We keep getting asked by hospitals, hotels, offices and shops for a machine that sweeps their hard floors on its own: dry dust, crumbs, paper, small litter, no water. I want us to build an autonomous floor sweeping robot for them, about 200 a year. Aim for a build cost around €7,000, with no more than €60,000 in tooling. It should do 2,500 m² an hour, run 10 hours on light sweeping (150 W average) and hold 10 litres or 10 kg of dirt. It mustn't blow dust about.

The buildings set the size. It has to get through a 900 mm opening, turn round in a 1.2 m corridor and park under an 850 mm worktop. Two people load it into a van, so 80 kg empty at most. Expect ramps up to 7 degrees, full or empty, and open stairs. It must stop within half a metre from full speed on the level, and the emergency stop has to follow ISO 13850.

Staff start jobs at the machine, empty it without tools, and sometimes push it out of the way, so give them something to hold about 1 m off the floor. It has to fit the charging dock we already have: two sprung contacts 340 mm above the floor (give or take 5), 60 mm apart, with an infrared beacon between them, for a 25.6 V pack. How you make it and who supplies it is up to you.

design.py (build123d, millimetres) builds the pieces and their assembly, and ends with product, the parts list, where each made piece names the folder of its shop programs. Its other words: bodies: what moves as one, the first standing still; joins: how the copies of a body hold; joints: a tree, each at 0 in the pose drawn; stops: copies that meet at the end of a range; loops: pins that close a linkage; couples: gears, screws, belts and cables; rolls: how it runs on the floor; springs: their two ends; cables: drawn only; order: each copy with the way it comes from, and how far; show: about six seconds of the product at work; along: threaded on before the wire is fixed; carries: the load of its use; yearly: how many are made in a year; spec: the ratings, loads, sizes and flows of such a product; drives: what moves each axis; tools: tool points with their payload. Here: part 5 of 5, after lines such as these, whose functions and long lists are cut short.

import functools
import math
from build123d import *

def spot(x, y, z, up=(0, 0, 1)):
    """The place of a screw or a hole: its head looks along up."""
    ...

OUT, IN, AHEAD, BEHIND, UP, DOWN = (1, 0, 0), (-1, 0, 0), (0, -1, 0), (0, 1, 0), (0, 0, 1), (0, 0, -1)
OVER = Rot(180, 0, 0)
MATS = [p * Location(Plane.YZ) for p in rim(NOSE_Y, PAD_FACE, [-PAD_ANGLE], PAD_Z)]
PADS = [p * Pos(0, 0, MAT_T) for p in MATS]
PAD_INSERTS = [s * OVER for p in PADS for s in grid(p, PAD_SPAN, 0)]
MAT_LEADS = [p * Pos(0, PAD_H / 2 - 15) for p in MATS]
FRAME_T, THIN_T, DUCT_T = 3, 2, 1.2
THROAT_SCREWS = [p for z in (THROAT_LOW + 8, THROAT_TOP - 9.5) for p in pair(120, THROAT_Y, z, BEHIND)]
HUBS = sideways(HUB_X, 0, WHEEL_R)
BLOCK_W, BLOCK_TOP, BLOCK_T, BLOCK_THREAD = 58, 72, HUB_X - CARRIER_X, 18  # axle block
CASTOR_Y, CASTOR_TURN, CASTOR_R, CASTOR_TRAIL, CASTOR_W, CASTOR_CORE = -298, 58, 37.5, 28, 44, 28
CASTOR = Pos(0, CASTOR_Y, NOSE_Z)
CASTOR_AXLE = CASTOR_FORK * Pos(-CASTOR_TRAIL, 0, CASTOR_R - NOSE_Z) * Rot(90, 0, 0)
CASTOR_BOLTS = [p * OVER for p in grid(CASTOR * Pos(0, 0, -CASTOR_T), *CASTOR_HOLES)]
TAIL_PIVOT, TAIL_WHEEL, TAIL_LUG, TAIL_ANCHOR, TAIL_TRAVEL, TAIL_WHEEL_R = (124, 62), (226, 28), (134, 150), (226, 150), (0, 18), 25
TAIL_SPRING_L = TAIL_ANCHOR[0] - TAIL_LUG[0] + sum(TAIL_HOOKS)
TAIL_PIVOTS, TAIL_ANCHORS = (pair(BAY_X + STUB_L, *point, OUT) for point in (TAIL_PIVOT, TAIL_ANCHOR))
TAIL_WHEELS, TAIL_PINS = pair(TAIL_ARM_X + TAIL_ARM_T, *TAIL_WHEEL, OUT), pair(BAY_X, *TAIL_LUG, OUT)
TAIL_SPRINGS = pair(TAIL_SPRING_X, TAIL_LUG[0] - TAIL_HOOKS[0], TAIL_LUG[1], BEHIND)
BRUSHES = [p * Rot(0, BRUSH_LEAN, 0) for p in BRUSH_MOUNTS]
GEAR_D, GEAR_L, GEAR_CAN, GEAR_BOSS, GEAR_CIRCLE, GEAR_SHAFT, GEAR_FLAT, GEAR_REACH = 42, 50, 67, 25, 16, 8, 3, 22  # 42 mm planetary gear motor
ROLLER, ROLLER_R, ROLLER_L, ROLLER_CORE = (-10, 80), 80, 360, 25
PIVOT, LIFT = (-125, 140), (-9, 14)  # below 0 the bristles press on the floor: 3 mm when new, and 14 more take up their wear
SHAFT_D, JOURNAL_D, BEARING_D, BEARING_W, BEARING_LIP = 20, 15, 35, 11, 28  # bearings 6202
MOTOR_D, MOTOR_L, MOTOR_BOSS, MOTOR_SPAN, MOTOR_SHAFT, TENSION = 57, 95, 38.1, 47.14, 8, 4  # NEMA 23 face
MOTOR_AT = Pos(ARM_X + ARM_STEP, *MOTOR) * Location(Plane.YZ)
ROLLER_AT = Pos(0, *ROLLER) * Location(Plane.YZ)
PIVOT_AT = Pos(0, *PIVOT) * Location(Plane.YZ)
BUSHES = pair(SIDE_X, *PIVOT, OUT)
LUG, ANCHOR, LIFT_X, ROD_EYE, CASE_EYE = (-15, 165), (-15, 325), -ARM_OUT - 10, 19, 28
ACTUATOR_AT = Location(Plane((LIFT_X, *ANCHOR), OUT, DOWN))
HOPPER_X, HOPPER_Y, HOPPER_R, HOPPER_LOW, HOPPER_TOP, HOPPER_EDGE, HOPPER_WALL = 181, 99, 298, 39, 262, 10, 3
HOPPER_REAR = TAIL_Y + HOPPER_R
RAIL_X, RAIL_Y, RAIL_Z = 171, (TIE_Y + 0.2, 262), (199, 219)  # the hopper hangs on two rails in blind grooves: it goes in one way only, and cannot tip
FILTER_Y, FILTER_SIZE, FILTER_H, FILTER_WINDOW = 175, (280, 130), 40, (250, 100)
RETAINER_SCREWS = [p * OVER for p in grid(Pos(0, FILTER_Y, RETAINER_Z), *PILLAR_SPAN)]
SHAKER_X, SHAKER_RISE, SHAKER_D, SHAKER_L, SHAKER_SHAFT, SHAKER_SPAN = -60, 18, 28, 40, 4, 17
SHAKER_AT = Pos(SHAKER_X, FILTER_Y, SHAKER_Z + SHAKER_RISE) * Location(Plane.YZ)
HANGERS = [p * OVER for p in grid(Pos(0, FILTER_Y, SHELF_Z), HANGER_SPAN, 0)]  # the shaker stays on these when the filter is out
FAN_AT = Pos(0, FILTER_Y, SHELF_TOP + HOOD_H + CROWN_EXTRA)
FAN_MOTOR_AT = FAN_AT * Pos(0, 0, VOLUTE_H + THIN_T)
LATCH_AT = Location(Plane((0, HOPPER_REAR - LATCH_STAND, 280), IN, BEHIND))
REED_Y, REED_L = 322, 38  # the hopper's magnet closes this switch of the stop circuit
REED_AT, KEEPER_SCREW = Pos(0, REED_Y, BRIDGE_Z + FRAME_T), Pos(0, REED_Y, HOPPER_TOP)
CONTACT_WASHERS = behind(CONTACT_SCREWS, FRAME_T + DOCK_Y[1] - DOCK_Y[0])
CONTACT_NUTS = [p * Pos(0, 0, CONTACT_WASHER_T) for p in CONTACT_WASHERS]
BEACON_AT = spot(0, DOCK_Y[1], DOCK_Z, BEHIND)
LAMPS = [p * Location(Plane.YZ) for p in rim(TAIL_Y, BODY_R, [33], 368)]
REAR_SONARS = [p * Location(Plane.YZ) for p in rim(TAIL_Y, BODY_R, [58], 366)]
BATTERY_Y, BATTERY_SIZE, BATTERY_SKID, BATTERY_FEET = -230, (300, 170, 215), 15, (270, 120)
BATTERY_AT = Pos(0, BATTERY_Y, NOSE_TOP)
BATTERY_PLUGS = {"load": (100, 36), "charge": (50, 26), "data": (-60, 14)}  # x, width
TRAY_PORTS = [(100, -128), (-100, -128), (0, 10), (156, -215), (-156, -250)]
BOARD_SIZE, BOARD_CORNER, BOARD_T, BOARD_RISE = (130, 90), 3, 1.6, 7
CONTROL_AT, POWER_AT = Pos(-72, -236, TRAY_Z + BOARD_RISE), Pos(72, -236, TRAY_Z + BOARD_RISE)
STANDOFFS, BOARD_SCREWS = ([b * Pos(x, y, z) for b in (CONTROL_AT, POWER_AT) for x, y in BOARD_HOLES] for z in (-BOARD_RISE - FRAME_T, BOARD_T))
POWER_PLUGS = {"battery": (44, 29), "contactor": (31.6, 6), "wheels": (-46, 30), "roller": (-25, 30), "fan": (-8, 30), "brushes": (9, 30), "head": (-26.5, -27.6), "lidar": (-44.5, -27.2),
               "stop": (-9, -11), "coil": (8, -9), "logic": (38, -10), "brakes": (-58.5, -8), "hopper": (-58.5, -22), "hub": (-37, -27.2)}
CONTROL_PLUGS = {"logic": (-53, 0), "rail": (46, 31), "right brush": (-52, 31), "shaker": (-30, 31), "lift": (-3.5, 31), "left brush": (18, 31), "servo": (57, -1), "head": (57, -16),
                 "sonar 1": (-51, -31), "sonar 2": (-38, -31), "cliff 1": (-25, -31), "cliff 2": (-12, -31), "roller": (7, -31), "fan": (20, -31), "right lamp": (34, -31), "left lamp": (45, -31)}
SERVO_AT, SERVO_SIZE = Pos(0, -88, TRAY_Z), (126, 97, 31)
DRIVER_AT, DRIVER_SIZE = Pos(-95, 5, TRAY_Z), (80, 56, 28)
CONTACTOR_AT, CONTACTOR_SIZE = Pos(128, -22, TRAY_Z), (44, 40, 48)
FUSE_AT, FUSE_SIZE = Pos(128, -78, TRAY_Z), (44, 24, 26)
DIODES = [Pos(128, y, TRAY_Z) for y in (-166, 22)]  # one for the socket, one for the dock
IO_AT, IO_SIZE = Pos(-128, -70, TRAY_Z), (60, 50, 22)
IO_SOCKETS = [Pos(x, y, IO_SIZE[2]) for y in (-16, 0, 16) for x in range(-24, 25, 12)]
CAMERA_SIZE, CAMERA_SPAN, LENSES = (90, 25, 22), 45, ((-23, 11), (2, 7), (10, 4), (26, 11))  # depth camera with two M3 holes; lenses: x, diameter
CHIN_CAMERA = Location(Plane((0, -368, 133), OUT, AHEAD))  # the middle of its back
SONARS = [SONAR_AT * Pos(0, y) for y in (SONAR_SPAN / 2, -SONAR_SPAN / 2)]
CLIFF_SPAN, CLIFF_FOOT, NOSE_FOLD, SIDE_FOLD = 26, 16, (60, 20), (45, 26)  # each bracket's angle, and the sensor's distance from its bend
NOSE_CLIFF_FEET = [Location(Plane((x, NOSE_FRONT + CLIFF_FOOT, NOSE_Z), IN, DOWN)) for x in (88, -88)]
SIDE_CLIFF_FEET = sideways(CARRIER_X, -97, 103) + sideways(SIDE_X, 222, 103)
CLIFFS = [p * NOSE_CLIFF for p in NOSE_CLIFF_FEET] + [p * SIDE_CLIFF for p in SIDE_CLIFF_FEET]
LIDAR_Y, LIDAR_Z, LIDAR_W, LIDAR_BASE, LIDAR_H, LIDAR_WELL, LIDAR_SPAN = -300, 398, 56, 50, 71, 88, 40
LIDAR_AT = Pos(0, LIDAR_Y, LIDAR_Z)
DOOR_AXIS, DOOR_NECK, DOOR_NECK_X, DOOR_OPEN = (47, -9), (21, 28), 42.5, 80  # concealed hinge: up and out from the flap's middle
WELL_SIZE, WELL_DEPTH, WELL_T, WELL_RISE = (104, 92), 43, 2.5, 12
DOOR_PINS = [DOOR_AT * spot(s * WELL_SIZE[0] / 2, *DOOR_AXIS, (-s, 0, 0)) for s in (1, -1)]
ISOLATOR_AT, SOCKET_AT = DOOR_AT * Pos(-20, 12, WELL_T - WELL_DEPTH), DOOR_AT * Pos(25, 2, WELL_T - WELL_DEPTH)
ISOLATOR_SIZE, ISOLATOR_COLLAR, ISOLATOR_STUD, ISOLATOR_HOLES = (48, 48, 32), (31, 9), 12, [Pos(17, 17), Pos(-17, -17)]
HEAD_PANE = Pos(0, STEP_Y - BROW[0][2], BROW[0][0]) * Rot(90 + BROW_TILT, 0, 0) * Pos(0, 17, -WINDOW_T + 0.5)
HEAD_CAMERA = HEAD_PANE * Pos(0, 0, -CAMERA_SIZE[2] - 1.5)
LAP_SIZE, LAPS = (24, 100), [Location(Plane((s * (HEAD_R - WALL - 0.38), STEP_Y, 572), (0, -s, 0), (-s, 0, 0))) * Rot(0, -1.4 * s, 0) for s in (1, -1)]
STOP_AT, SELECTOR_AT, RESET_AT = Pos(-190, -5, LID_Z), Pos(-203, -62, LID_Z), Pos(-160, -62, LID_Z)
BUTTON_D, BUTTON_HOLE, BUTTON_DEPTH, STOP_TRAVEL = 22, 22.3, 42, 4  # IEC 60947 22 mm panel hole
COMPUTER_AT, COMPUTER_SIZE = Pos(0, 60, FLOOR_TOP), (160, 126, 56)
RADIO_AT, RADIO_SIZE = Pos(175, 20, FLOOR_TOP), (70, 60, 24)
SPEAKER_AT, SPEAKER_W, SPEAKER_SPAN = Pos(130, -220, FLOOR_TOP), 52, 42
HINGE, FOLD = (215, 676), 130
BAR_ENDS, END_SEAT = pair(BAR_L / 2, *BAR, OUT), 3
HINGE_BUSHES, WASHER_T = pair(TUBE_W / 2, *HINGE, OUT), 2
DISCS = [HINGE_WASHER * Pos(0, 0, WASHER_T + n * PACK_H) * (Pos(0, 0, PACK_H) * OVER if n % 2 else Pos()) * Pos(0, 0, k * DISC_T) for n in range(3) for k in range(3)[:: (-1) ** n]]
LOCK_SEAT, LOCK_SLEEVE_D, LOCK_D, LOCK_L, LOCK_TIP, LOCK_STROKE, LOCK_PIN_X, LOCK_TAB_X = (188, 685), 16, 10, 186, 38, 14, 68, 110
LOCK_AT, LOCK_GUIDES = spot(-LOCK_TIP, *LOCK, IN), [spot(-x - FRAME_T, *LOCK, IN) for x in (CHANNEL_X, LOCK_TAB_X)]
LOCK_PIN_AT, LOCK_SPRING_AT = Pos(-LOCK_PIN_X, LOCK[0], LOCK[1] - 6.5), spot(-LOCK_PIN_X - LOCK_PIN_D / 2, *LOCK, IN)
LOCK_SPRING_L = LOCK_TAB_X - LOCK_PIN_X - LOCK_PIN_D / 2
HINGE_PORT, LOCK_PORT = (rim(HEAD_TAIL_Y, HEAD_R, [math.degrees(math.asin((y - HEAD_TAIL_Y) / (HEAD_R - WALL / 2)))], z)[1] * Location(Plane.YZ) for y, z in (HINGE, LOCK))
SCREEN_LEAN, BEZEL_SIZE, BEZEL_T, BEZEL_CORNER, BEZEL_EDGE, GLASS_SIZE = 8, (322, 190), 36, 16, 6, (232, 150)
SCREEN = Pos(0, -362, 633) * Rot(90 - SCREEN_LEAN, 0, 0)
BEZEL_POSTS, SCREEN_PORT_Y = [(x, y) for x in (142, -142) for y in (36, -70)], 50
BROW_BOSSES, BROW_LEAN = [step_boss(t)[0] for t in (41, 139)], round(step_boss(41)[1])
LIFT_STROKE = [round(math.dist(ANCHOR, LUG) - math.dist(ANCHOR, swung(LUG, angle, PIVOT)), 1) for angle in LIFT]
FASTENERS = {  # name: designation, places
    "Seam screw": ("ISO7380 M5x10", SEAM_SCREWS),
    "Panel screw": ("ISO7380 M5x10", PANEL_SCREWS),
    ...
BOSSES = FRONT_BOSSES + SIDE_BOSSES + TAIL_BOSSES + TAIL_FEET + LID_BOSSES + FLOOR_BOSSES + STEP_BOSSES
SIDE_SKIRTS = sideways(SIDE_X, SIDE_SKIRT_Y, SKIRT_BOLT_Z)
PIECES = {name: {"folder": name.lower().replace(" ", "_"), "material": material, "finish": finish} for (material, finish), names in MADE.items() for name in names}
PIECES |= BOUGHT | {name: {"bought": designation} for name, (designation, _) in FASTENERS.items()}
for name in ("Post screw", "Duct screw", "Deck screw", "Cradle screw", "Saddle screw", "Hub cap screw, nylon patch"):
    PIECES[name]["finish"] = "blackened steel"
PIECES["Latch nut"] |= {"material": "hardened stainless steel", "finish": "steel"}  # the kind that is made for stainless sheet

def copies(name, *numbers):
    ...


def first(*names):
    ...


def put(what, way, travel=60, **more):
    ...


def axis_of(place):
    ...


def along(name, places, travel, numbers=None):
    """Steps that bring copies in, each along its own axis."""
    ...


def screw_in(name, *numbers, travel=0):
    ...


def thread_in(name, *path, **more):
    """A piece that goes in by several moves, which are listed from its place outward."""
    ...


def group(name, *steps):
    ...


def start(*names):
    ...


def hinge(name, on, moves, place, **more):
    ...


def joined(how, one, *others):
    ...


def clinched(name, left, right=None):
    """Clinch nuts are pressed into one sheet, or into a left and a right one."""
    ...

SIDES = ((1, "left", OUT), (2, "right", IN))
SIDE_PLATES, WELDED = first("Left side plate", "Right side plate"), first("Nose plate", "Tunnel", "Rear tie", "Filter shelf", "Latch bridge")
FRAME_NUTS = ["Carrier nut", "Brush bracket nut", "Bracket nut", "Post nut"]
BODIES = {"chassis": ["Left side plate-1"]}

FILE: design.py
for n, side, _ in SIDES:
    three = range(3 * n - 2, 3 * n + 1)
    BODIES[f"{side} wheel"] = [f"{p}-{n}" for p in ("Wheel motor rotor", "Wheel motor magnets", "Wheel brake disc", "Tyre", "Hub cap")] + copies("Wheel motor bearing", 2 * n - 1, 2 * n) + copies("Hub cap screw, nylon patch", *three)
    BODIES[f"{side} brush"] = [f"{p}-{n}" for p in ("Brush motor shaft", "Brush hub", "Hub set screw, thread lock", "Brush cup", "Side brush")] + copies("Brush screw, nylon patch", *three)
    BODIES[f"{side} tail wheel"] = [f"Tail wheel-{n}"]
    BODIES[f"{side} tail arm"] = [f"{p}-{n}" for p in ("Tail arm", "Tail arm bush", "Tail spring pin", "Tail wheel screw")]
BODIES |= {
    "castor fork": first("Castor fork", "Castor axle"),
    "castor wheel": ["Castor wheel-1", *copies("Castor tread", 1, 2)],
    "roller arms": first("Drive arm", "Lift arm", "Cross shaft", "Roller motor", "Lug screw", "Belt", "Belt guard") + copies("Cross pin", 1, 2) + copies("Roller bearing outer ring", 1, 2)
    + copies("Roller motor screw, thread lock") + copies("Guard screw"),
    "roller": first("Roller shaft", "Tapped roller brush shell", "Plain roller brush shell", "Key", "Roller pulley", "Roller pulley set screw, thread lock") + copies("Roller bearing inner ring", 1, 2) + copies("Roller screw, nylon patch"),
    "roller motor rotor": first("Roller motor shaft", "Motor pulley", "Motor pulley set screw, thread lock"),
    "actuator": ["Lift actuator-1"],
    "actuator rod": first("Lift actuator rod", "Lift actuator bush"),
    "fan rotor": first("Fan motor shaft", "Impeller", "Impeller insert", "Impeller set screw, thread lock"),
    "shaker rotor": first("Shaker motor shaft", "Shaker weight", "Weight set screw, thread lock"),
    "handle": first("Handle arm", "Hinge sleeve", "Lock sleeve", "Handle grommet", "Handlebar", "Screen back", "Touch screen", "Screen bezel") + [f"{p}-{n}" for p in ("Handle cheek", "Grip", "Bar plug", "Bar end", "Bar end screw", "Hinge bush") for n in (1, 2)]
    + copies("Bezel screw") + copies("Display screw, thread lock"),
    "handle lock": first("Lock bolt", "Lock pin", "Lock knob"),
    "hopper": first("Hopper", "Hopper handle", "Hopper magnet", "Hopper magnet screw, nylon patch", "Hopper magnet nut") + copies("Bow screw, nylon patch"),
    "hopper latch": ["Hopper latch-1"],
    "service flap": first("Service flap", "Flap magnet"),
    "stop button": ["Emergency stop button-1"],
    "selector": ["Selector knob-1"],
    "isolator": ["Isolator knob-1"],
}

JOINS = [
    *joined("weld", "Left side plate-1", *WELDED, *copies("Tail wheel stub", 1, 3)),
    *joined("weld", "Right side plate-1", *WELDED, *copies("Tail wheel stub", 2, 4)),
    *joined("weld", "Tunnel-1", "Nose plate-1"),
    *joined("weld", "Duct foot-1", "Cable duct-1"),
    *[j for n in (1, 2) for j in joined("weld", f"Handle cheek-{n}", *first("Handle arm", "Handlebar", "Screen back"))],
    *joined("weld", "Handle arm-1", "Hinge sleeve-1", "Lock sleeve-1"),
    *[j for name in FRAME_NUTS for j in clinched(name, *SIDE_PLATES)],
    *clinched("Side bracket nut", *first("Left side bracket", "Right side bracket")),
    *clinched("Hood nut", "Filter shelf-1"),
    *clinched("Latch nut", "Latch bridge-1"),
    *joined("press", "Electronics tray-1", *copies("Tray nut", 1, 3, 5)),
    *[[f"Tray nut-{2 * n}", f"Tray bracket-{n}", "press"] for n in (1, 2, 3)],
    *joined("press", "Rear tie-1", *copies("Throat nut", 1, 2)),
    *joined("press", "Tunnel-1", *copies("Throat nut", 3, 4)),
    *joined("press", "Handle channel-1", "Hinge nut-1"),
    *joined("press", "Lock bolt-1", "Lock pin-1"),
    *[j for n in (1, 2) for j in joined("press", f"Tail arm-{n}", f"Tail arm bush-{n}", f"Tail spring pin-{n}")],
    *clinched("Cradle nut", "Lidar cradle-1"),
    *clinched("Lid nut", "Handle channel-1"),
    *[j for n in (1, 2) for j in joined("press", f"Head rib-{n}", *copies("Rib nut", *range(4 * n - 3, 4 * n + 1)))],
    *joined("glue", "Front shell-1", *copies("Shell boss", 1, 2, 3, 4), "Chin window-1", "Sonar bezel-1", *copies("Bump switch", 1, 2)),
    *joined("glue", "Sonar bezel-1", *copies("Ultrasonic sensor", 1, 2)),
    *joined("glue", "Left panel-1", *copies("Shell boss", 5, 7), "Rear lamp-1", "Service well-1"),
    *joined("glue", "Right panel-1", *copies("Shell boss", 6, 8), "Rear lamp-2"),
    *joined("glue", "Tail panel-1", *copies("Shell boss", 9, 10, 11, 12), "Dock block-1", *copies("Ultrasonic sensor", 3, 4)),
    *joined("glue", "Dock block-1", "Dock beacon receiver-1"),
    *joined("glue", "Deck-1", "Lidar seal-1"),
    *joined("glue", "Head wall-1", *copies("Shell boss", *range(13, 25)), *copies("Lap strip", 1, 2)),
    *joined("glue", "Head front-1", *copies("Shell boss", 25, 26), *copies("Brow boss", 1, 2), *copies("Lap strip", 1, 2), "Head window-1"),
    *joined("glue", "Service flap-1", "Flap magnet-1"),
    *joined("glue", "Service well-1", "Flap magnet-2"),
    *joined("glue", "Service well-1", *copies("Flap pin", 1, 2)),
    *joined("glue", "Throat plate-1", "Inlet seal-1"),
    *joined("glue", "Filter retainer-1", "Seal collar-1", "Filter seal-1"),
    *joined("glue", "Seal collar-1", "Hopper seal-1"),
    *joined("glue", "Filter shelf-1", "Filter seal-2", "Filter hood-1"),  # the hood is screwed down on a bead of sealant
    *joined("glue", "Handle channel-1", *copies("Handle buffer", 1, 2)),
    *joined("press", "Electronics tray-1", *copies("Standoff", *range(1, len(STANDOFFS) + 1))),
    *joined("snap", "Electronics tray-1", *copies("Grommet", *range(1, len(TRAY_PORTS) + 1))),
    *joined("press", "Left side plate-1", "Pivot bush-1"),
    *joined("press", "Right side plate-1", "Pivot bush-2"),
    *joined("press", "Drive arm-1", "Roller bearing outer ring-1", "Cross pin-1"),
    *joined("press", "Lift arm-1", "Roller bearing outer ring-2", "Cross pin-2"),
    *joined("press", "Roller shaft-1", *copies("Roller bearing inner ring", 1, 2)),
    *[j for n in (1, 2) for j in joined("press", f"Corner pad-{n}", *copies("Pad insert", 2 * n - 1, 2 * n))],  # knurled and set with heat
    *joined("press", "Impeller-1", "Impeller insert-1"),  # knurled and set with heat
    *joined("press", "Hinge sleeve-1", *copies("Hinge bush", 1, 2)),  # their collars are also shut in by the channel
    *joined("snap", "Handle arm-1", "Handle grommet-1"),
    *[[f"Loom grommet-{n}", plate, "snap"] for n, plate in enumerate(first("Deck", "Head floor", "Handle channel"), 1)],
    *joined("snap", "Filter hood-1", "Hood grommet-1"),
    *joined("glue", "Handlebar-1", *copies("Grip", 1, 2), *copies("Bar plug", 1, 2)),
    *joined("snap", "Head wall-1", "Hinge plug-1"),
]

JOINTS = [
    *[hinge(f"{side} wheel", "chassis", f"{side} wheel", spot(*HUBS[n - 1].position, OUT)) for n, side, _ in SIDES],
    *[hinge(f"{side} tail arm", "chassis", f"{side} tail arm", spot(*TAIL_PIVOTS[n - 1].position, OUT), range=TAIL_TRAVEL) for n, side, _ in SIDES],
    *[hinge(f"{side} tail wheel", f"{side} tail arm", f"{side} tail wheel", TAIL_WHEELS[n - 1]) for n, side, _ in SIDES],
    hinge("castor swivel", "chassis", "castor fork", CASTOR),
    hinge("castor wheel", "castor fork", "castor wheel", CASTOR_AXLE),
    *[hinge(f"{side} brush", "chassis", f"{side} brush", BRUSHES[n - 1]) for n, side, _ in SIDES],
    hinge("roller lift", "chassis", "roller arms", PIVOT_AT, range=LIFT),
    hinge("roller", "roller arms", "roller", ROLLER_AT),
    hinge("roller motor", "roller arms", "roller motor rotor", MOTOR_AT),
    hinge("actuator swing", "chassis", "actuator", spot(LIFT_X, *ANCHOR, OUT)),
    {"name": "lift stroke", "type": "slide", "on": "actuator", "moves": "actuator rod", "at": [LIFT_X, *LUG], "axis": UP, "range": LIFT_STROKE},
    hinge("fan", "chassis", "fan rotor", FAN_AT),
    hinge("shaker", "chassis", "shaker rotor", SHAKER_AT),
    {"name": "handle lock", "type": "slide", "on": "chassis", "moves": "handle lock", "at": list(LOCK_AT.position), "axis": IN, "range": [0, LOCK_STROKE]},
    hinge("handle", "chassis", "handle", spot(0, *HINGE, IN), range=[0, FOLD], holds_by=["Hinge bush-2", "Handle channel-1"], after={"handle lock": LOCK_STROKE}),
    hinge("hopper latch", "chassis", "hopper latch", LATCH_AT, holds_by=first("Latch body", "Hopper latch")),
    {"name": "hopper", "type": "slide", "on": "chassis", "moves": "hopper", "at": [0, HOPPER_Y, RAIL_Z[1]], "axis": BEHIND, "range": [0, 260], "comes_out": True, "after": {"hopper latch": 90}},
    hinge("service flap", "chassis", "service flap", DOOR_PINS[0], range=[0, DOOR_OPEN], holds_by="hand"),  # it falls shut, and two magnets keep it so
    {"name": "stop button", "type": "slide", "on": "chassis", "moves": "stop button", "at": list(STOP_AT.position), "axis": DOWN, "range": [0, STOP_TRAVEL],
     "holds_by": first("Emergency stop body", "Emergency stop button")},
    hinge("selector", "chassis", "selector", SELECTOR_AT, range=[0, 90], holds_by=first("Selector switch", "Selector knob")),
    hinge("isolator", "chassis", "isolator", ISOLATOR_AT, range=[0, 90], holds_by=first("Isolator switch", "Isolator knob")),
]

DRIVES = [
    *[{"joint": f"{side} wheel", "by": [f"Wheel motor stator-{n}", f"Wheel motor rotor-{n}"], "rated": 6, "peak": 16, "speed": 790, "brake": True} for n, side, _ in SIDES],
    *[{"joint": f"{side} brush", "by": [f"Brush gear motor-{n}", f"Brush motor shaft-{n}"], "rated": 2.7, "peak": 3.4, "speed": 660} for n, side, _ in SIDES],  # peak: at the bridge's 3.6 A
    {"joint": "roller", "by": first("Roller motor", "Roller motor shaft"), "rated": 1.4, "peak": 3.5, "speed": 4800},
    {"joint": "lift stroke", "by": first("Lift actuator", "Lift actuator rod"), "rated": 200, "peak": 300, "speed": 10, "brake": True},
    {"joint": "fan", "by": first("Fan motor", "Fan motor shaft"), "rated": 0.1, "peak": 0.25, "speed": 48000},
    {"joint": "shaker", "by": first("Shaker motor", "Shaker motor shaft"), "rated": 0.03, "peak": 0.08, "speed": 18000},
]


def inward(name, places, numbers, travel=20):
    """Bosses are set against the inside of a wall."""
    return [put(f"{name}-{n}", [-v for v in Plane(places[n - 1]).x_dir], travel) for n in numbers]


def on_side(name, way):
    return [n for n, place in enumerate(FASTENERS[name][1], 1) if place.position.X * way[0] > 0]


def side_steps(n, side, way):
    """The wheel and the brush drive of one side."""
    four, three, spin = range(4 * n - 3, 4 * n + 1), range(3 * n - 2, 3 * n + 1), axis_of(BRUSHES[n - 1] * OVER)
    motor = [f"{p}-{n}" for p in ("Wheel motor stator", "Wheel motor windings", "Wheel motor rotor", "Wheel motor magnets", "Wheel brake", "Wheel brake disc", "Tyre")]
    motor += copies("Wheel motor bearing", 2 * n - 1, 2 * n)
    return [
        group(f"{side} carrier", start(f"Wheel carrier-{n}"), put(f"Axle block-{n}", way), screw_in("Block screw, thread lock", *four)),
        put(f"@{side} carrier", way), *screw_in("Carrier screw", *range(n, 9, 2)),
        put(motor, DOWN, 90), put(f"Axle cap-{n}", DOWN), *screw_in("Axle screw, thread lock", 2 * n - 1, 2 * n),
        group(f"{side} tail arm", start(f"Tail arm-{n}"), put(f"Tail arm bush-{n}", [-v for v in way], 15), put(f"Tail spring pin-{n}", way, 30), put(f"Tail wheel-{n}", way), put(f"Tail wheel screw-{n}", way)),
        put(f"@{side} tail arm", way), put(f"Tail arm screw-{n}", way), thread_in(f"Tail spring-{n}", (0, -1, 0), [40 * v for v in way]), put(f"Tail spring anchor-{n}", way),
        put(f"Hub cap-{n}", way), *screw_in("Hub cap screw, nylon patch", *three),
        group(f"{side} brush drive", start(f"Brush bracket-{n}"), put([f"Brush gear motor-{n}", f"Brush motor shaft-{n}"], axis_of(BRUSHES[n - 1])), screw_in("Gear motor screw, thread lock", *four),
              put(f"Brush hub-{n}", spin), screw_in("Hub set screw, thread lock", n)),
        put(f"@{side} brush drive", way), *screw_in("Brush bracket screw", 2 * n - 1, 2 * n),
    ]


FRAME_STEPS = [
    *[group(f"{side} side", start(SIDE_PLATES[n - 1]), *[screw_in(name, *on_side(name, way)) for name in FRAME_NUTS], put(copies("Tail wheel stub", n, n + 2), way, 20)) for n, side, way in SIDES],
    group("shelf", start("Filter shelf-1"), screw_in("Hood nut")), group("bridge", start("Latch bridge-1"), screw_in("Latch nut")),
    group("tie", start("Rear tie-1"), screw_in("Throat nut", 1, 2)), group("tunnel", start("Tunnel-1"), screw_in("Throat nut", 3, 4)),
    start("@left side"), *[put(plate, IN) for plate in ("Nose plate-1", "@tunnel", "@tie", "@shelf", "@bridge")], put("@right side", IN),
    *along("Pivot bush", BUSHES, 20), put("Hopper rail-1", IN, 20), put("Hopper rail-2", OUT, 20), *screw_in("Rail screw"),
    put(first("Castor plate", "Castor fork", "Castor axle", "Castor wheel") + copies("Castor tread", 1, 2), DOWN),
    *[thread_in(name, (0, 0, -17), (2 * p.position.X, 0, 0)) for name, p in zip(copies("Castor bolt, thread lock"), CASTOR_BOLTS)], *screw_in("Castor nut"),
    put("Front flap-1", AHEAD), put("Cross strip-1", AHEAD), *screw_in("Front skirt screw, thread lock"),
    put("Cross skirt-1", AHEAD), put("Cross strip-2", AHEAD), *screw_in("Lip screw, thread lock"),
    *along("Side skirt", SIDE_SKIRTS, 30), *along("Side strip", SIDE_SKIRTS, 30), *screw_in("Side skirt screw, thread lock"),
]
THROUGH_THE_BAY = (0, 0, SHAFT_D), (0, 400, 0)
ROLLER_STEPS = [
    put("Cross shaft-1", OUT, 420), *along("Pivot shim", BUSHES, 20), put("Roller shaft-1", OUT, 440),
    group("drive arm", start("Drive arm-1"), put(first("Roller bearing outer ring", "Roller bearing inner ring"), IN), put(first("Roller motor", "Roller motor shaft"), IN), screw_in("Roller motor screw, thread lock")),
    put("@drive arm", OUT, 130),
    group("lift arm", start("Lift arm-1"), put(["Roller bearing outer ring-2", "Roller bearing inner ring-2"], OUT)),
    put("@lift arm", IN), put(copies("Cross pin", 1, 2), AHEAD, 35),
    put("Key-1", UP, 20), put("Roller pulley-1", OUT), *screw_in("Roller pulley set screw, thread lock"), put("Motor pulley-1", OUT), *screw_in("Motor pulley set screw, thread lock"),
    {"put": ["Belt-1"], "in_place": "wound"},  # the endless belt is slid on together with the pulleys, and tensioned in the motor's slots
    put("Belt guard-1", OUT), *screw_in("Guard screw"),
    put("Lift spacer-1", IN), put(first("Lift actuator", "Lift actuator rod", "Lift actuator bush"), IN), put("Anchor screw-1", IN), *screw_in("Anchor nut"), put("Lug screw-1", IN),
    thread_in("Plain roller brush shell-1", *THROUGH_THE_BAY, turn={"at": [0, *ROLLER], "axis": OUT, "angle": 180}), thread_in("Tapped roller brush shell-1", *THROUGH_THE_BAY),
    *screw_in("Roller screw, nylon patch"), group("throat", start("Throat plate-1"), put("Inlet seal-1", BEHIND)), put("@throat", BEHIND, 200), *along("Throat screw", THROAT_SCREWS, 16),
]
FAN_STEPS = [
    put("Filter seal-2", DOWN, 20), put(copies("Pillar", 1, 2, 3, 4), DOWN, 20), *screw_in("Pillar screw"),
    group("shaker", start("Shaker frame-1"), put(first("Shaker motor", "Shaker motor shaft"), IN, 30), screw_in("Shaker screw, thread lock"), put("Shaker weight-1", OUT, 20), screw_in("Weight set screw, thread lock")),
    put("@shaker", DOWN, 200), *along("Shaker hanger", HANGERS, 25), *screw_in("Hanger nut"), put("Filter-1", DOWN, 200),
    group("retainer", start("Filter retainer-1"), put("Filter seal-1", UP), put("Seal collar-1", DOWN), put("Hopper seal-1", DOWN)), put("@retainer", DOWN, 200), *along("Retainer screw", RETAINER_SCREWS, 16),
    group("impeller", start("Impeller-1"), put("Impeller insert-1", OUT, 12)),
    group("fan rotor", start("Fan plate-1"), put(first("Fan motor", "Fan motor shaft"), UP), screw_in("Fan motor screw, thread lock"), put("@impeller", DOWN), screw_in("Impeller set screw, thread lock")),
    group("fan", start("Filter hood-1"), put("Hood grommet-1", UP, 10), put("Fan housing-1", UP), screw_in("Fan housing screw"), put("@fan rotor", UP), screw_in("Fan plate screw")),
    put("@fan", UP, 110), *screw_in("Hood screw", travel=120),
]
ELECTRIC_STEPS = [
    *[step for n, (bracket, foot) in enumerate(zip(copies("Nose cliff bracket", 1, 2) + copies("Side cliff bracket", 1, 2, 3, 4), NOSE_CLIFF_FEET + SIDE_CLIFF_FEET), 1) for step in (
        group(f"cliff {n}", start(bracket), along("Cliff sensor", CLIFFS, 3, [n]), screw_in("Cliff sensor screw", 2 * n - 1, 2 * n)), put(f"@cliff {n}", axis_of(foot), 12))],
    *screw_in("Cliff bracket screw, thread lock"), put("Hopper switch-1", UP, 20), *screw_in("Hopper switch nut", travel=40),
    put("Battery-1", AHEAD, 260), *screw_in("Battery screw"),
    group("chin camera", start("Camera bracket-1"), put("Depth camera-1", AHEAD), screw_in("Chin camera screw")), put("@chin camera", UP, 30), *screw_in("Camera bracket screw"),
    group("tray", start("Electronics tray-1"), screw_in("Tray nut", 1, 3, 5), put(copies("Standoff", *range(1, len(STANDOFFS) + 1)), DOWN, 15), put(copies("Grommet", *range(1, len(TRAY_PORTS) + 1)), UP, 15),
          put(first("Control board", "Power board", "Wheel servo driver", "Roller motor driver", "Contactor", "Main fuse", "Sensor hub") + copies("Charge diode", 1, 2), UP), screw_in("Board screw"), screw_in("Unit screw, thread lock")),
    *[step for n in (1, 2, 3) for step in (group(f"tray bracket {n}", start(f"Tray bracket-{n}"), screw_in("Tray nut", 2 * n)), put(f"@tray bracket {n}", UP, 40))], *screw_in("Tray screw", 2, 4, 6),
    thread_in("@tray", (0, 0, 8), (0, -380, 0)), *screw_in("Tray screw", 1, 3, 5), *screw_in("Tray slot screw, thread lock"),
]
SKIN_STEPS = [
    *[group(f"{side} bracket", start(f"{side.title()} side bracket-1"), screw_in("Side bracket nut", *on_side("Side bracket nut", way))) for _, side, way in SIDES],
    put("@left bracket", OUT), put("@right bracket", IN), *screw_in("Bracket screw"),
    group("flap", start("Service flap-1"), put("Flap magnet-1", IN)),
    group("well", start("Service well-1"), put("Flap magnet-2", OUT), put(first("Isolator switch", "Isolator knob"), IN), screw_in("Isolator screw"),
          put("Charge socket-1", OUT), put("Panel nut-4", IN)),
    group("left panel", start("Left panel-1"), inward("Shell boss", BOSSES, (5, 7)), along("Rear lamp", LAMPS, 20, [1]),
          thread_in("@flap", (0, 0, -30), (50, 0, 0), turn={"at": list(DOOR_PINS[0].position), "axis": axis_of(DOOR_PINS[0]), "angle": 30}),
          put("@well", IN), along("Flap pin", [p * OVER for p in DOOR_PINS], 16)),
    group("right panel", start("Right panel-1"), inward("Shell boss", BOSSES, (6, 8)), along("Rear lamp", LAMPS, 20, [2])),
    put("@left panel", OUT, 120), put("@right panel", IN, 120), *screw_in("Panel screw"),
    group("tail", start("Tail panel-1"), inward("Shell boss", BOSSES, range(9, 13)), put("Dock block-1", BEHIND), put(["Dock beacon receiver-1", *copies("Contact sleeve", 1, 2, 3, 4)], BEHIND),
          put(copies("Dock contact", 1, 2), BEHIND), screw_in("Contact screw"), along("Contact washer", CONTACT_WASHERS, 12), screw_in("Contact nut"),
          *[put([f"Ultrasonic sensor-{n}", f"Ultrasonic face-{n}"], axis_of(place), 25) for n, place in enumerate(REAR_SONARS, 3)]),
    put("@tail", BEHIND), *screw_in("Tail screw"),
    group("hopper", start("Hopper-1"), put("Hopper handle-1", BEHIND), screw_in("Bow screw, nylon patch"), screw_in("Hopper magnet screw, nylon patch"),
          [thread_in(piece, (0, 0, -10), (0, FILTER_Y - REED_Y, 0), (0, 0, 40)) for piece in first("Hopper magnet", "Hopper magnet nut")]),
    put("@hopper", BEHIND, 280), put(first("Latch body", "Hopper latch"), BEHIND),
    *[group(f"pad {n}", start(f"Corner pad-{n}"), along("Pad insert", PAD_INSERTS, 10, (2 * n - 1, 2 * n))) for n in (1, 2)],
    group("nose", start("Front shell-1"), inward("Shell boss", BOSSES, range(1, 5)), put(first("Chin window", "Sonar bezel"), AHEAD),
          put(copies("Ultrasonic sensor", 1, 2) + copies("Ultrasonic face", 1, 2), AHEAD), along("Bump switch", MATS, 20),
          *[put(f"@pad {n}", axis_of(PADS[n - 1]), 20) for n in (1, 2)], along("Pad screw", PAD_INSERTS, 14)),
    put("@nose", AHEAD, 330), *screw_in("Seam screw"),
    group("lidar", start("Lidar cradle-1"), screw_in("Cradle nut"), put("Lidar-1", UP), screw_in("Lidar screw")),
    group("duct", start("Duct foot-1"), put("Cable duct-1", UP)),
    group("deck", start("Deck-1"), put("Loom grommet-1", UP, 15), put("Lidar seal-1", DOWN), put("@lidar", DOWN), screw_in("Cradle screw"),
          put(copies("Cable saddle", 1, 2), DOWN), screw_in("Saddle screw"), put("@duct", UP), screw_in("Duct screw")),
    put("@deck", UP), *screw_in("Deck screw"), put(copies("Post", 1, 2, 3, 4), UP), *screw_in("Post screw"),
]
HEAD_STEPS = [
    group("head wall", start("Head wall-1"), inward("Shell boss", BOSSES, range(13, 25)), along("Lap strip", LAPS, 20)),
    group("head front", start("Head front-1"), inward("Shell boss", BOSSES, (25, 26)), inward("Brow boss", BROW_BOSSES, (1, 2)), along("Head window", [HEAD_PANE], 20)),
    group("channel", start("Handle channel-1"), screw_in("Lid nut"), put("Hinge nut-1", OUT, 12), put(first("Stop bar") + ["Loom grommet-3"] + copies("Handle buffer", 1, 2), UP), screw_in("Stop bar screw")),
    *[group(f"rib {n}", start(f"Head rib-{n}"), screw_in("Rib nut", *range(4 * n - 3, 4 * n + 1))) for n in (1, 2)],
    group("head", start("Head floor-1"), put("Loom grommet-2", UP, 15), put("Depth camera-2", axis_of(HEAD_CAMERA)), screw_in("Head camera screw"),
          put(first("Computer", "Radio", "Speaker"), UP), screw_in("Computer screw"), screw_in("Speaker screw"), put("@rib 1", UP), put("@rib 2", UP), screw_in("Rib screw"),
          put("@channel", UP), screw_in("Channel screw"), put("@head wall", BEHIND, 480), screw_in("Head wall screw"), put("@head front", AHEAD, 300)),
    put("@head", UP), *screw_in("Head bolt", travel=220),
    put("Step plate-1", UP, 80), *screw_in("Step screw"),
    group("handle", start("Handle arm-1"), put(first("Hinge sleeve", "Lock sleeve"), OUT, 110), put("Handle cheek-1", OUT), put("Handle cheek-2", IN), put("Handlebar-1", OUT, 320), put("Screen back-1", axis_of(SCREEN)),
          put("Handle grommet-1", DOWN, 15), along("Hinge bush", HINGE_BUSHES, 20), along("Grip", HINGE_BUSHES, 210), along("Bar plug", BAR_ENDS, 20), along("Bar end", BAR_ENDS, 20), screw_in("Bar end screw"),
          put("Touch screen-1", axis_of(SCREEN)), screw_in("Display screw, thread lock"), put("Screen bezel-1", axis_of(SCREEN)), screw_in("Bezel screw")),
    group("hinge bolt", start("Hinge bolt-1"), *[put(name, OUT, 145) for name in copies("Disc spring", *range(len(DISCS), 0, -1)) + ["Hinge washer-1"]]),
    put("@handle", UP, 180), put("@hinge bolt", IN, 320), *along("Hinge plug", [HINGE_PORT], 12),
    put("Lock spring-1", DOWN, 20), put("Lock bolt-1", IN, 200), put("Lock pin-1", UP, 25), put("Lock knob-1", IN, 15),
    group("lid", start("Lid-1"), put(first("Emergency stop body", "Emergency stop button", "Selector switch", "Selector knob", "Reset button"), UP), put(copies("Panel nut", 1, 2, 3), DOWN)),
    put("@lid", UP, 100), *screw_in("Lid screw"),
]
WEAR_STEPS = [
    *along("Brush cup", [p * OVER for p in BRUSHES], 20), *along("Side brush", [p * OVER for p in BRUSHES], 20),
    *screw_in("Brush screw, nylon patch"),
]

# ======== cables


def plug(at, plugs, name, pin=0.0):
    x, y = plugs[name]
    return (at * Pos(x + pin, y, BOARD_T + 9)).position


def socket(at, size, x):
    return (at * Pos(x, 3 - size[1] / 2, 13)).position


def on(place, x=0.0, y=0.0, z=0.0):
    return (place * Pos(x, y, z)).position


def cable(d, colour, start, way, end, body="chassis", carried=1):
    """A cable with bends of over three diameters' radius. Each word of its way moves it to the next corner: x40 to x = 40, X to the x of its end.
    A moving body carries its first points."""
    corners = [start]
    for word in way.split():
        corner = list(corners[-1])
        for move in word.split(","):
            k = "xyz".index(move[0].lower())
            corner[k] = list(end)[k] if move.isupper() else float(move[1:])
        corners.append(Vector(corner))
    corners.append(end)
    headings = [(b - a).normalized() for a, b in zip(corners, corners[1:])]
    points = [(start, headings[0])]
    for corner, u, v in zip(corners[1:], headings, headings[1:]):
        reach = BEND * d * math.tan(math.radians(u.get_angle(v)) / 2)
        points += [(corner - u * reach, u), (corner + v * reach, v)]
    points.append((end, headings[-1]))
    through = [[body if k < carried else "chassis", [round(c, 2) for c in p], [round(c, 4) + 0.0 for c in u]] for k, (p, u) in enumerate(points)]
    return {"d": d, "finish": f"{colour} rubber", "through": through}


BEND, TERMINAL_Z, CLIFF_END = 3.4, 6 - BUTTON_DEPTH, CLIFF_SPAN / 2 + 5
power, control = functools.partial(plug, POWER_AT, POWER_PLUGS), functools.partial(plug, CONTROL_AT, CONTROL_PLUGS)
servo, driver, computer = (functools.partial(socket, *unit) for unit in ((SERVO_AT, SERVO_SIZE), (DRIVER_AT, DRIVER_SIZE), (COMPUTER_AT, COMPUTER_SIZE)))
BATTERY_PLUG, CHARGE_PLUG, GAUGE_PLUG = (BATTERY_AT * Pos(x, BATTERY_SIZE[1] / 2 + 17, BATTERY_SIZE[2] - 15) for x, _ in BATTERY_PLUGS.values())
FUSE_TOP, SOCKET_DIODE, DOCK_DIODE = (at * Pos(0, 0, FUSE_SIZE[2]) for at in [FUSE_AT, *DIODES])
CONTACTOR_TOP, STUDS = CONTACTOR_AT * Pos(0, 0, CONTACTOR_SIZE[2]), ISOLATOR_AT * Pos(0, 3, -WELL_T - ISOLATOR_SIZE[2] - 9)
INPUTS = [on(IO_AT * p, z=3) for p in IO_SOCKETS]

# Supply rails
#   battery, 25.6 V, 40 A: pack, main fuse, isolator, power board. The pack's own charge port takes 15 A, on single wires of 2.5 mm2, from the dock's contacts
#     or the socket. Each has its own diode and 20 A fuse, so that the bare contacts are dead away from the dock, and the socket's pins on it.
#   motor rail, 25.6 V: through the contactor, which the stop button or the hopper's switch drops, to the power board's fuses:
#     20 A, servo driver of both wheel motors and their encoders; 10 A, driver of the roller motor and its Hall sensors; 5 A, fan motor with its own driver;
#     10 A, control board, whose four bridges run both brush motors, the shaker and the lift (3.6 A each at most).
#   brakes, 25.6 V, 2 A: from the stop relay's contact, beside the contactor's coil, to the servo driver's two brake outputs, and on in the motors' leads.
#     The stop button, a missing hopper, the isolator or a flat pack takes this supply away, and the springs stop the robot from 1.1 m/s in 0.4 m.
#   logic, 25.6 V, 5 A, ahead of the contactor: stop relay, contactor coil, rear lamps, control board (5 V, 1 A: front ultrasonic and cliff sensors, lift potentiometer).
#   12 V, 5 A, from the power board: lidar, computer, touch screen and sensor hub. The computer gives 5 V by USB to both cameras and the radio, and drives the speaker.
#     The hub puts on the CAN bus: side and rear cliff sensors, rear ultrasonic sensors, bump switches, the dock's beacon, both diodes' status and the pack's gauge.
CABLES = [
    cable(5, "red", on(BATTERY_PLUG, 4), "z354 X,z384 z408 Y", on(FUSE_TOP, -12)),  # battery plus to the main fuse
    cable(5, "red", on(FUSE_TOP, 12), "z388 X Y", on(STUDS, ISOLATOR_STUD)),  # main fuse to the isolator
    cable(5, "red", on(STUDS, -ISOLATOR_STUD), "z380 y-72 X z416 Y", power("battery", 3.6)),  # isolator to the power board
    cable(5, "black", on(BATTERY_PLUG, -4), "z420 y-153 X,y-187 y-212 z397 Y,z375", power("battery", -3.6)),  # battery minus
    cable(5, "red", power("contactor", 3.6), "z412 x148 y-76 X,y-52 Y", on(CONTACTOR_TOP, 12, -6)),  # to the contactor
    cable(5, "red", power("contactor", -3.6), "z420 x140 y-90 X,y-54 Y", on(CONTACTOR_TOP, -12, -6)),  # motor rail, back from the contactor
    cable(3.5, "grey", power("coil"), "z412 Y X", on(CONTACTOR_TOP, 0, 12)),  # contactor coil
    cable(4, "orange", on(SOCKET_AT, -4.5, 6, 3 - BUTTON_DEPTH), "z392 y-84 X Y", on(SOCKET_DIODE, 14)),  # socket, plus, to its diode
    cable(4, "orange", on(DOCK_DIODE, -14), "z384 x84 Y X", on(SOCKET_DIODE, -14, 5)),  # outputs of both diodes
    cable(4, "orange", on(SOCKET_DIODE, -14, -5), "z388 x156 y-216 z332 y-100 X Y", on(CHARGE_PLUG, 5)),  # diodes to the charge port
    cable(4, "black", on(SOCKET_AT, 4.5, -6, 3 - BUTTON_DEPTH), "z300 y-8 z328 y-96 X Y", on(CHARGE_PLUG, -5)),  # socket, minus, to the charge port
    cable(4, "orange", on(CONTACT_NUTS[0], z=8.5), "y232 X z384 Y", on(DOCK_DIODE, 14)),  # dock contact, plus, to its diode
    cable(4, "black", on(CONTACT_NUTS[2], z=8.5), "y312 z396 x68 Y X", on(SOCKET_AT, 4.5, 6, 3 - BUTTON_DEPTH)),  # dock contact, minus
    cable(7, "black", power("wheels"), "z404 Y x-24 y-184 X Z", servo(40)),  # supply of the servo driver
    cable(6, "black", on(HUBS[0], 0, 4, -BLOCK_T / 2), "z172 y-56 z400 x172 Z y-184 X", servo(20)),  # left wheel motor, brake and encoder
    cable(6, "black", on(HUBS[1], 0, 4, -BLOCK_T / 2), "Z y-96 x-172 y-160 X", servo(-20)),  # right wheel motor, brake and encoder
    cable(3.5, "violet", control("servo"), "z380 X y-152 Z", servo(-40)),  # CAN to the servo driver
    cable(4, "yellow", power("brakes"), "z384 x-28 y-212 X Z", servo(0)),  # supply of the brakes
    cable(5.5, "black", power("roller"), "z392 y-148 x-88 y-124 X,y-100 y-85 y-36,Z", driver(0)),  # supply of the roller's driver
    cable(3, "grey", control("roller"), "z384 y-40 X Z", driver(-20)),  # roller speed and pulses
    cable(6, "black", on(MOTOR_AT, z=-MOTOR_L), "x60 x30,y10,z256 x0 z372 x-72 z420 y-15 X,y-33 y-60 Z", driver(20), "roller arms"),  # roller motor and Hall sensors
    cable(5, "black", power("fan"), "z392 y40 X y64 y96,Z", on(FAN_MOTOR_AT, 4, -29.7, 12)),  # supply of the fan motor
    cable(3, "grey", control("fan"), "z384 x20 y-36 z360 X Z", on(FAN_MOTOR_AT, -4, -29.7, 12)),  # fan speed and pulses
    cable(5.5, "black", power("brushes"), "z392 x36 y-256 X Y", control("rail")),  # motor rail of the control board
    cable(4, "grey", power("logic"), "z384 y-284 x-124 y-266 X,y-254 Y", control("logic")),  # logic supply of the control board
    cable(4.5, "black", on(BRUSHES[0], 0, 14, GEAR_L + GEAR_CAN + 6), "z268 y-224 z404 x-1 x-35,Y x-56 z386 X,z371", control("left brush")),  # left brush motor
    cable(4.5, "black", on(BRUSHES[1], 0, -14, GEAR_L + GEAR_CAN + 6), "z268 y-220 z388 x-176 x-144,Y X", control("right brush")),  # right brush motor
    cable(4.5, "black", on(ACTUATOR_AT, 0, -33, 8), "z345 z365,y5 z400 y-84 x-88 y-148 X,y-176 y-204 z382 Y,z370", control("lift"), "actuator"),  # lift motor and potentiometer
    cable(3.5, "black", on(SHAKER_AT, 8, 0, -SHAKER_L - 2), "y200 z420 y-140 x-76 z384 y-180 X Y", control("shaker")),  # shaker motor
    cable(3, "grey", on(SONARS[0], z=-20), "y-296 z356 y-272 z384 x-90 x-110,Y X", control("sonar 1")),  # upper ultrasonic sensor
    cable(3, "grey", on(SONARS[1], z=-20), "y-336 x-88 z408 y-319 X,y-293 y-276 z393 Y,z371", control("sonar 2")),  # lower ultrasonic sensor
    cable(3, "grey", on(CLIFFS[0], -CLIFF_END, 0, 7), "x156 z380 y-288 X Y", control("cliff 1")),  # left nose cliff sensor
    cable(3, "grey", on(CLIFFS[1], CLIFF_END, 0, 7), "x-156 z388 x-128 Y X", control("cliff 2")),  # right nose cliff sensor
    cable(3, "grey", on(CLIFFS[2], -CLIFF_END, 0, 7), "y-128 z196 X z380 Y", INPUTS[4]),  # cliff sensor ahead of the left tyre

    cable(3, "grey", on(CLIFFS[3], CLIFF_END, 0, 7), "y-128 z380 Y X", INPUTS[0]),  # cliff sensor ahead of the right tyre
    cable(3, "grey", on(CLIFFS[4], -CLIFF_END, 0, 7), "y192 z348 x168 y40 X z380 Y", INPUTS[11]),  # cliff sensor behind the left tyre
    cable(3, "grey", on(CLIFFS[5], CLIFF_END, 0, 7), "y192 z380 x-176 Y X", INPUTS[5]),  # cliff sensor behind the right tyre
    cable(3, "grey", on(REAR_SONARS[0], z=-20), "x138.2,y273.2 z332 y96 X z380 Y", INPUTS[14]),  # left rear ultrasonic sensor
    cable(3, "grey", on(REAR_SONARS[1], z=-20), "x-138.2,y273.2 z388 x-176 Y X", INPUTS[10]),  # right rear ultrasonic sensor
    cable(3, "grey", on(MAT_LEADS[0]), "x235,y-291.2 x192 z372 X y-120 z396 Y", INPUTS[3]),  # left bump switch
    cable(3, "grey", on(MAT_LEADS[1]), "x-235,y-291.2 x-192 y-144 z380 X Y", INPUTS[1]),  # right bump switch
    cable(3, "grey", on(BEACON_AT, z=-22), "y232 X z380 Y", INPUTS[12]),  # receiver of the dock's beacon
    cable(3, "grey", on(SOCKET_DIODE, 0, -7), "z380 y-152 X z408 Y", INPUTS[9]),  # status of the socket's diode
    cable(3, "grey", on(DOCK_DIODE, 0, -7), "z380 x76 Y X", INPUTS[13]),  # status of the dock's diode
    cable(3, "violet", on(GAUGE_PLUG), "z332 Y x-180 z384 X", INPUTS[7]),  # gauge of the pack
    cable(3, "grey", power("hub"), "z380 y-200 z404 X z380 Y", INPUTS[2]),  # supply of the sensor hub
    cable(3, "violet", INPUTS[6], "z380 y-48 x-164 Z y-148 X", socket(SERVO_AT, SERVO_SIZE, -45)),  # CAN, on from the servo driver to the sensor hub
    cable(3, "yellow", on(REED_AT, z=REED_L - FRAME_T - 1), "z316 x-24 z424 y-128 X z384 Y", power("hopper")),  # hopper switch
    cable(3, "grey", on(LAMPS[0], z=-12), "x225.4,y198.4 z344 x176 Y x-4 z380 X", control("left lamp")),  # left lamp
    cable(3, "grey", on(LAMPS[1], z=-12), "x-229,y200.7 x-176 y-208 z404 x-60 z380 y-225 X,y-251 Y", control("right lamp")),  # right lamp
    cable(3.5, "grey", power("lidar"), "z384 y-216 x52 Z X", on(LIDAR_AT, 8, LIDAR_W / 2, 12)),  # supply of the lidar
    cable(5, "blue", on(LIDAR_AT, -8, LIDAR_W / 2, 14), "y-228 x-152 y-184 z536 X y-50 y-17,Z", computer(-40)),  # Ethernet of the lidar
    cable(5, "black", power("head"), "z392 x-144 y-196 z528 X y-52 y-16,Z", computer(-60)),  # 12 V to the computer
    cable(5, "yellow", power("stop"), "z420 y-152 x-140 y-192 z528 Y X", on(STOP_AT, z=TERMINAL_Z)),  # stop circuit
    cable(3, "yellow", on(STOP_AT, 7, 0, TERMINAL_Z), "z628 X y-60 z642 Y,z654", on(RESET_AT, z=TERMINAL_Z)),  # reset button
    cable(4, "violet", control("head"), "z392 y-180 x-148 z536 y-28 x-70 x-42,Z X", computer(-20)),  # CAN and selector line to the head
    cable(3, "grey", on(SELECTOR_AT, z=TERMINAL_Z), "z556 y-88 X z528 y-36 y-14,Z", computer(-24.5)),  # selector
    cable(4.5, "blue", on(CHIN_CAMERA, -CAMERA_SIZE[0] / 2, 0, 4), "x-70 z416 y-236 x-156 y-188 z540 X y-49 y-19,Z", computer(0)),  # chin camera
    cable(4.5, "blue", on(HEAD_CAMERA, CAMERA_SIZE[0] / 2, 0, 4), "x72 y-84 z548 X y-62 y-18,Z", computer(24)),  # head camera
    cable(3, "grey", on(SPEAKER_AT, z=22), "z544 y-24 X Z", computer(40)),  # speaker
    cable(4, "blue", socket(RADIO_AT, RADIO_SIZE, -20), "y-32 X", computer(60)),  # radio
    cable(6, "black", on(SCREEN, 0, SCREEN_PORT_Y, FRAME_T - BEZEL_T), "y176 z622 y240 z576 y43 X,y5 y-32 Z", computer(17), "handle", 3),  # touch screen, with a loop that pays out as the handle folds up
]
product = {
    "name": "Autonomous floor sweeping robot",
    "yearly": 200,
    "pieces": PIECES,
    "bodies": BODIES,
    "joins": JOINS,
    "joints": JOINTS,
    "stops": [{"joint": "handle", "at": 0, "between": ["Handle arm-1", "Handle buffer-1"]}, {"joint": "handle", "at": FOLD, "between": ["Handle arm-1", "Stop bar-1"]},
              *[{"joint": "handle lock", "at": at, "between": ["Lock pin-1", "Handle channel-1"]} for at in (0, LOCK_STROKE)],
              *[{"joint": f"{side} tail arm", "at": at, "between": [f"Tail spring pin-{n}", SIDE_PLATES[n - 1]]} for n, side, _ in SIDES for at in TAIL_TRAVEL]],
    "springs": [{"copy": "Lock spring-1", "from": ["handle lock", list(LOCK_SPRING_AT.position)], "to": ["chassis", list(on(LOCK_SPRING_AT, z=LOCK_SPRING_L))]},
                *[{"copy": f"Tail spring-{n}", "from": [f"{side} tail arm", list(TAIL_SPRINGS[n - 1].position)], "to": ["chassis", list(on(TAIL_SPRINGS[n - 1], z=TAIL_SPRING_L))]} for n, side, _ in SIDES]],
    "loops": [{"between": ["actuator rod", "roller arms"], "at": [LIFT_X, *LUG], "axis": OUT}],
    "couples": [{"follows": "roller motor", "drive": "roller", "between": ["Motor pulley-1", "Roller pulley-1"], "belt": "Belt-1"}],
    "drives": DRIVES,
    "tools": [{"on": "Hopper-1", "at": [0, (HOPPER_Y + HOPPER_REAR) / 2, HOPPER_LOW + HOPPER_WALL], "payload_kg": 10}],
    "rolls": {"along": AHEAD, "wheels": [["left wheel", "Tyre-1"], ["right wheel", "Tyre-2"], ["castor wheel", "Castor tread-1", "Castor tread-2"]]},
    "carries": [{"on": ["Hopper-1"], "newtons": 100}],
    "cables": CABLES,
    "order": FRAME_STEPS + ROLLER_STEPS + [step for side in SIDES for step in side_steps(*side)] + FAN_STEPS + ELECTRIC_STEPS + SKIN_STEPS + HEAD_STEPS + WEAR_STEPS,
    "show": [
        {"move": {"lift stroke": LIFT_STROKE[1], "shaker": 1440}, "seconds": 0.8},
        {"move": {"lift stroke": 0, "castor swivel": -90 - CASTOR_TURN, "left brush": -180, "right brush": 180, "roller": -360, "fan": 1440}, "seconds": 1},
        {"move": {"roll": 600, "left brush": -1440, "right brush": 1440, "roller": -3600, "fan": 7200}, "seconds": 3, "steady": True},
        {"move": {"handle lock": LOCK_STROKE}, "seconds": 0.2},
        {"move": {"handle": FOLD}, "seconds": 1.2},
        {"move": {"handle lock": 0}, "seconds": 0.2},
    ],
    "spec": {"size": [None, None, 743], "grams": 60000, "volts": 25.6, "watts": 150, "run_hours": 10},
}
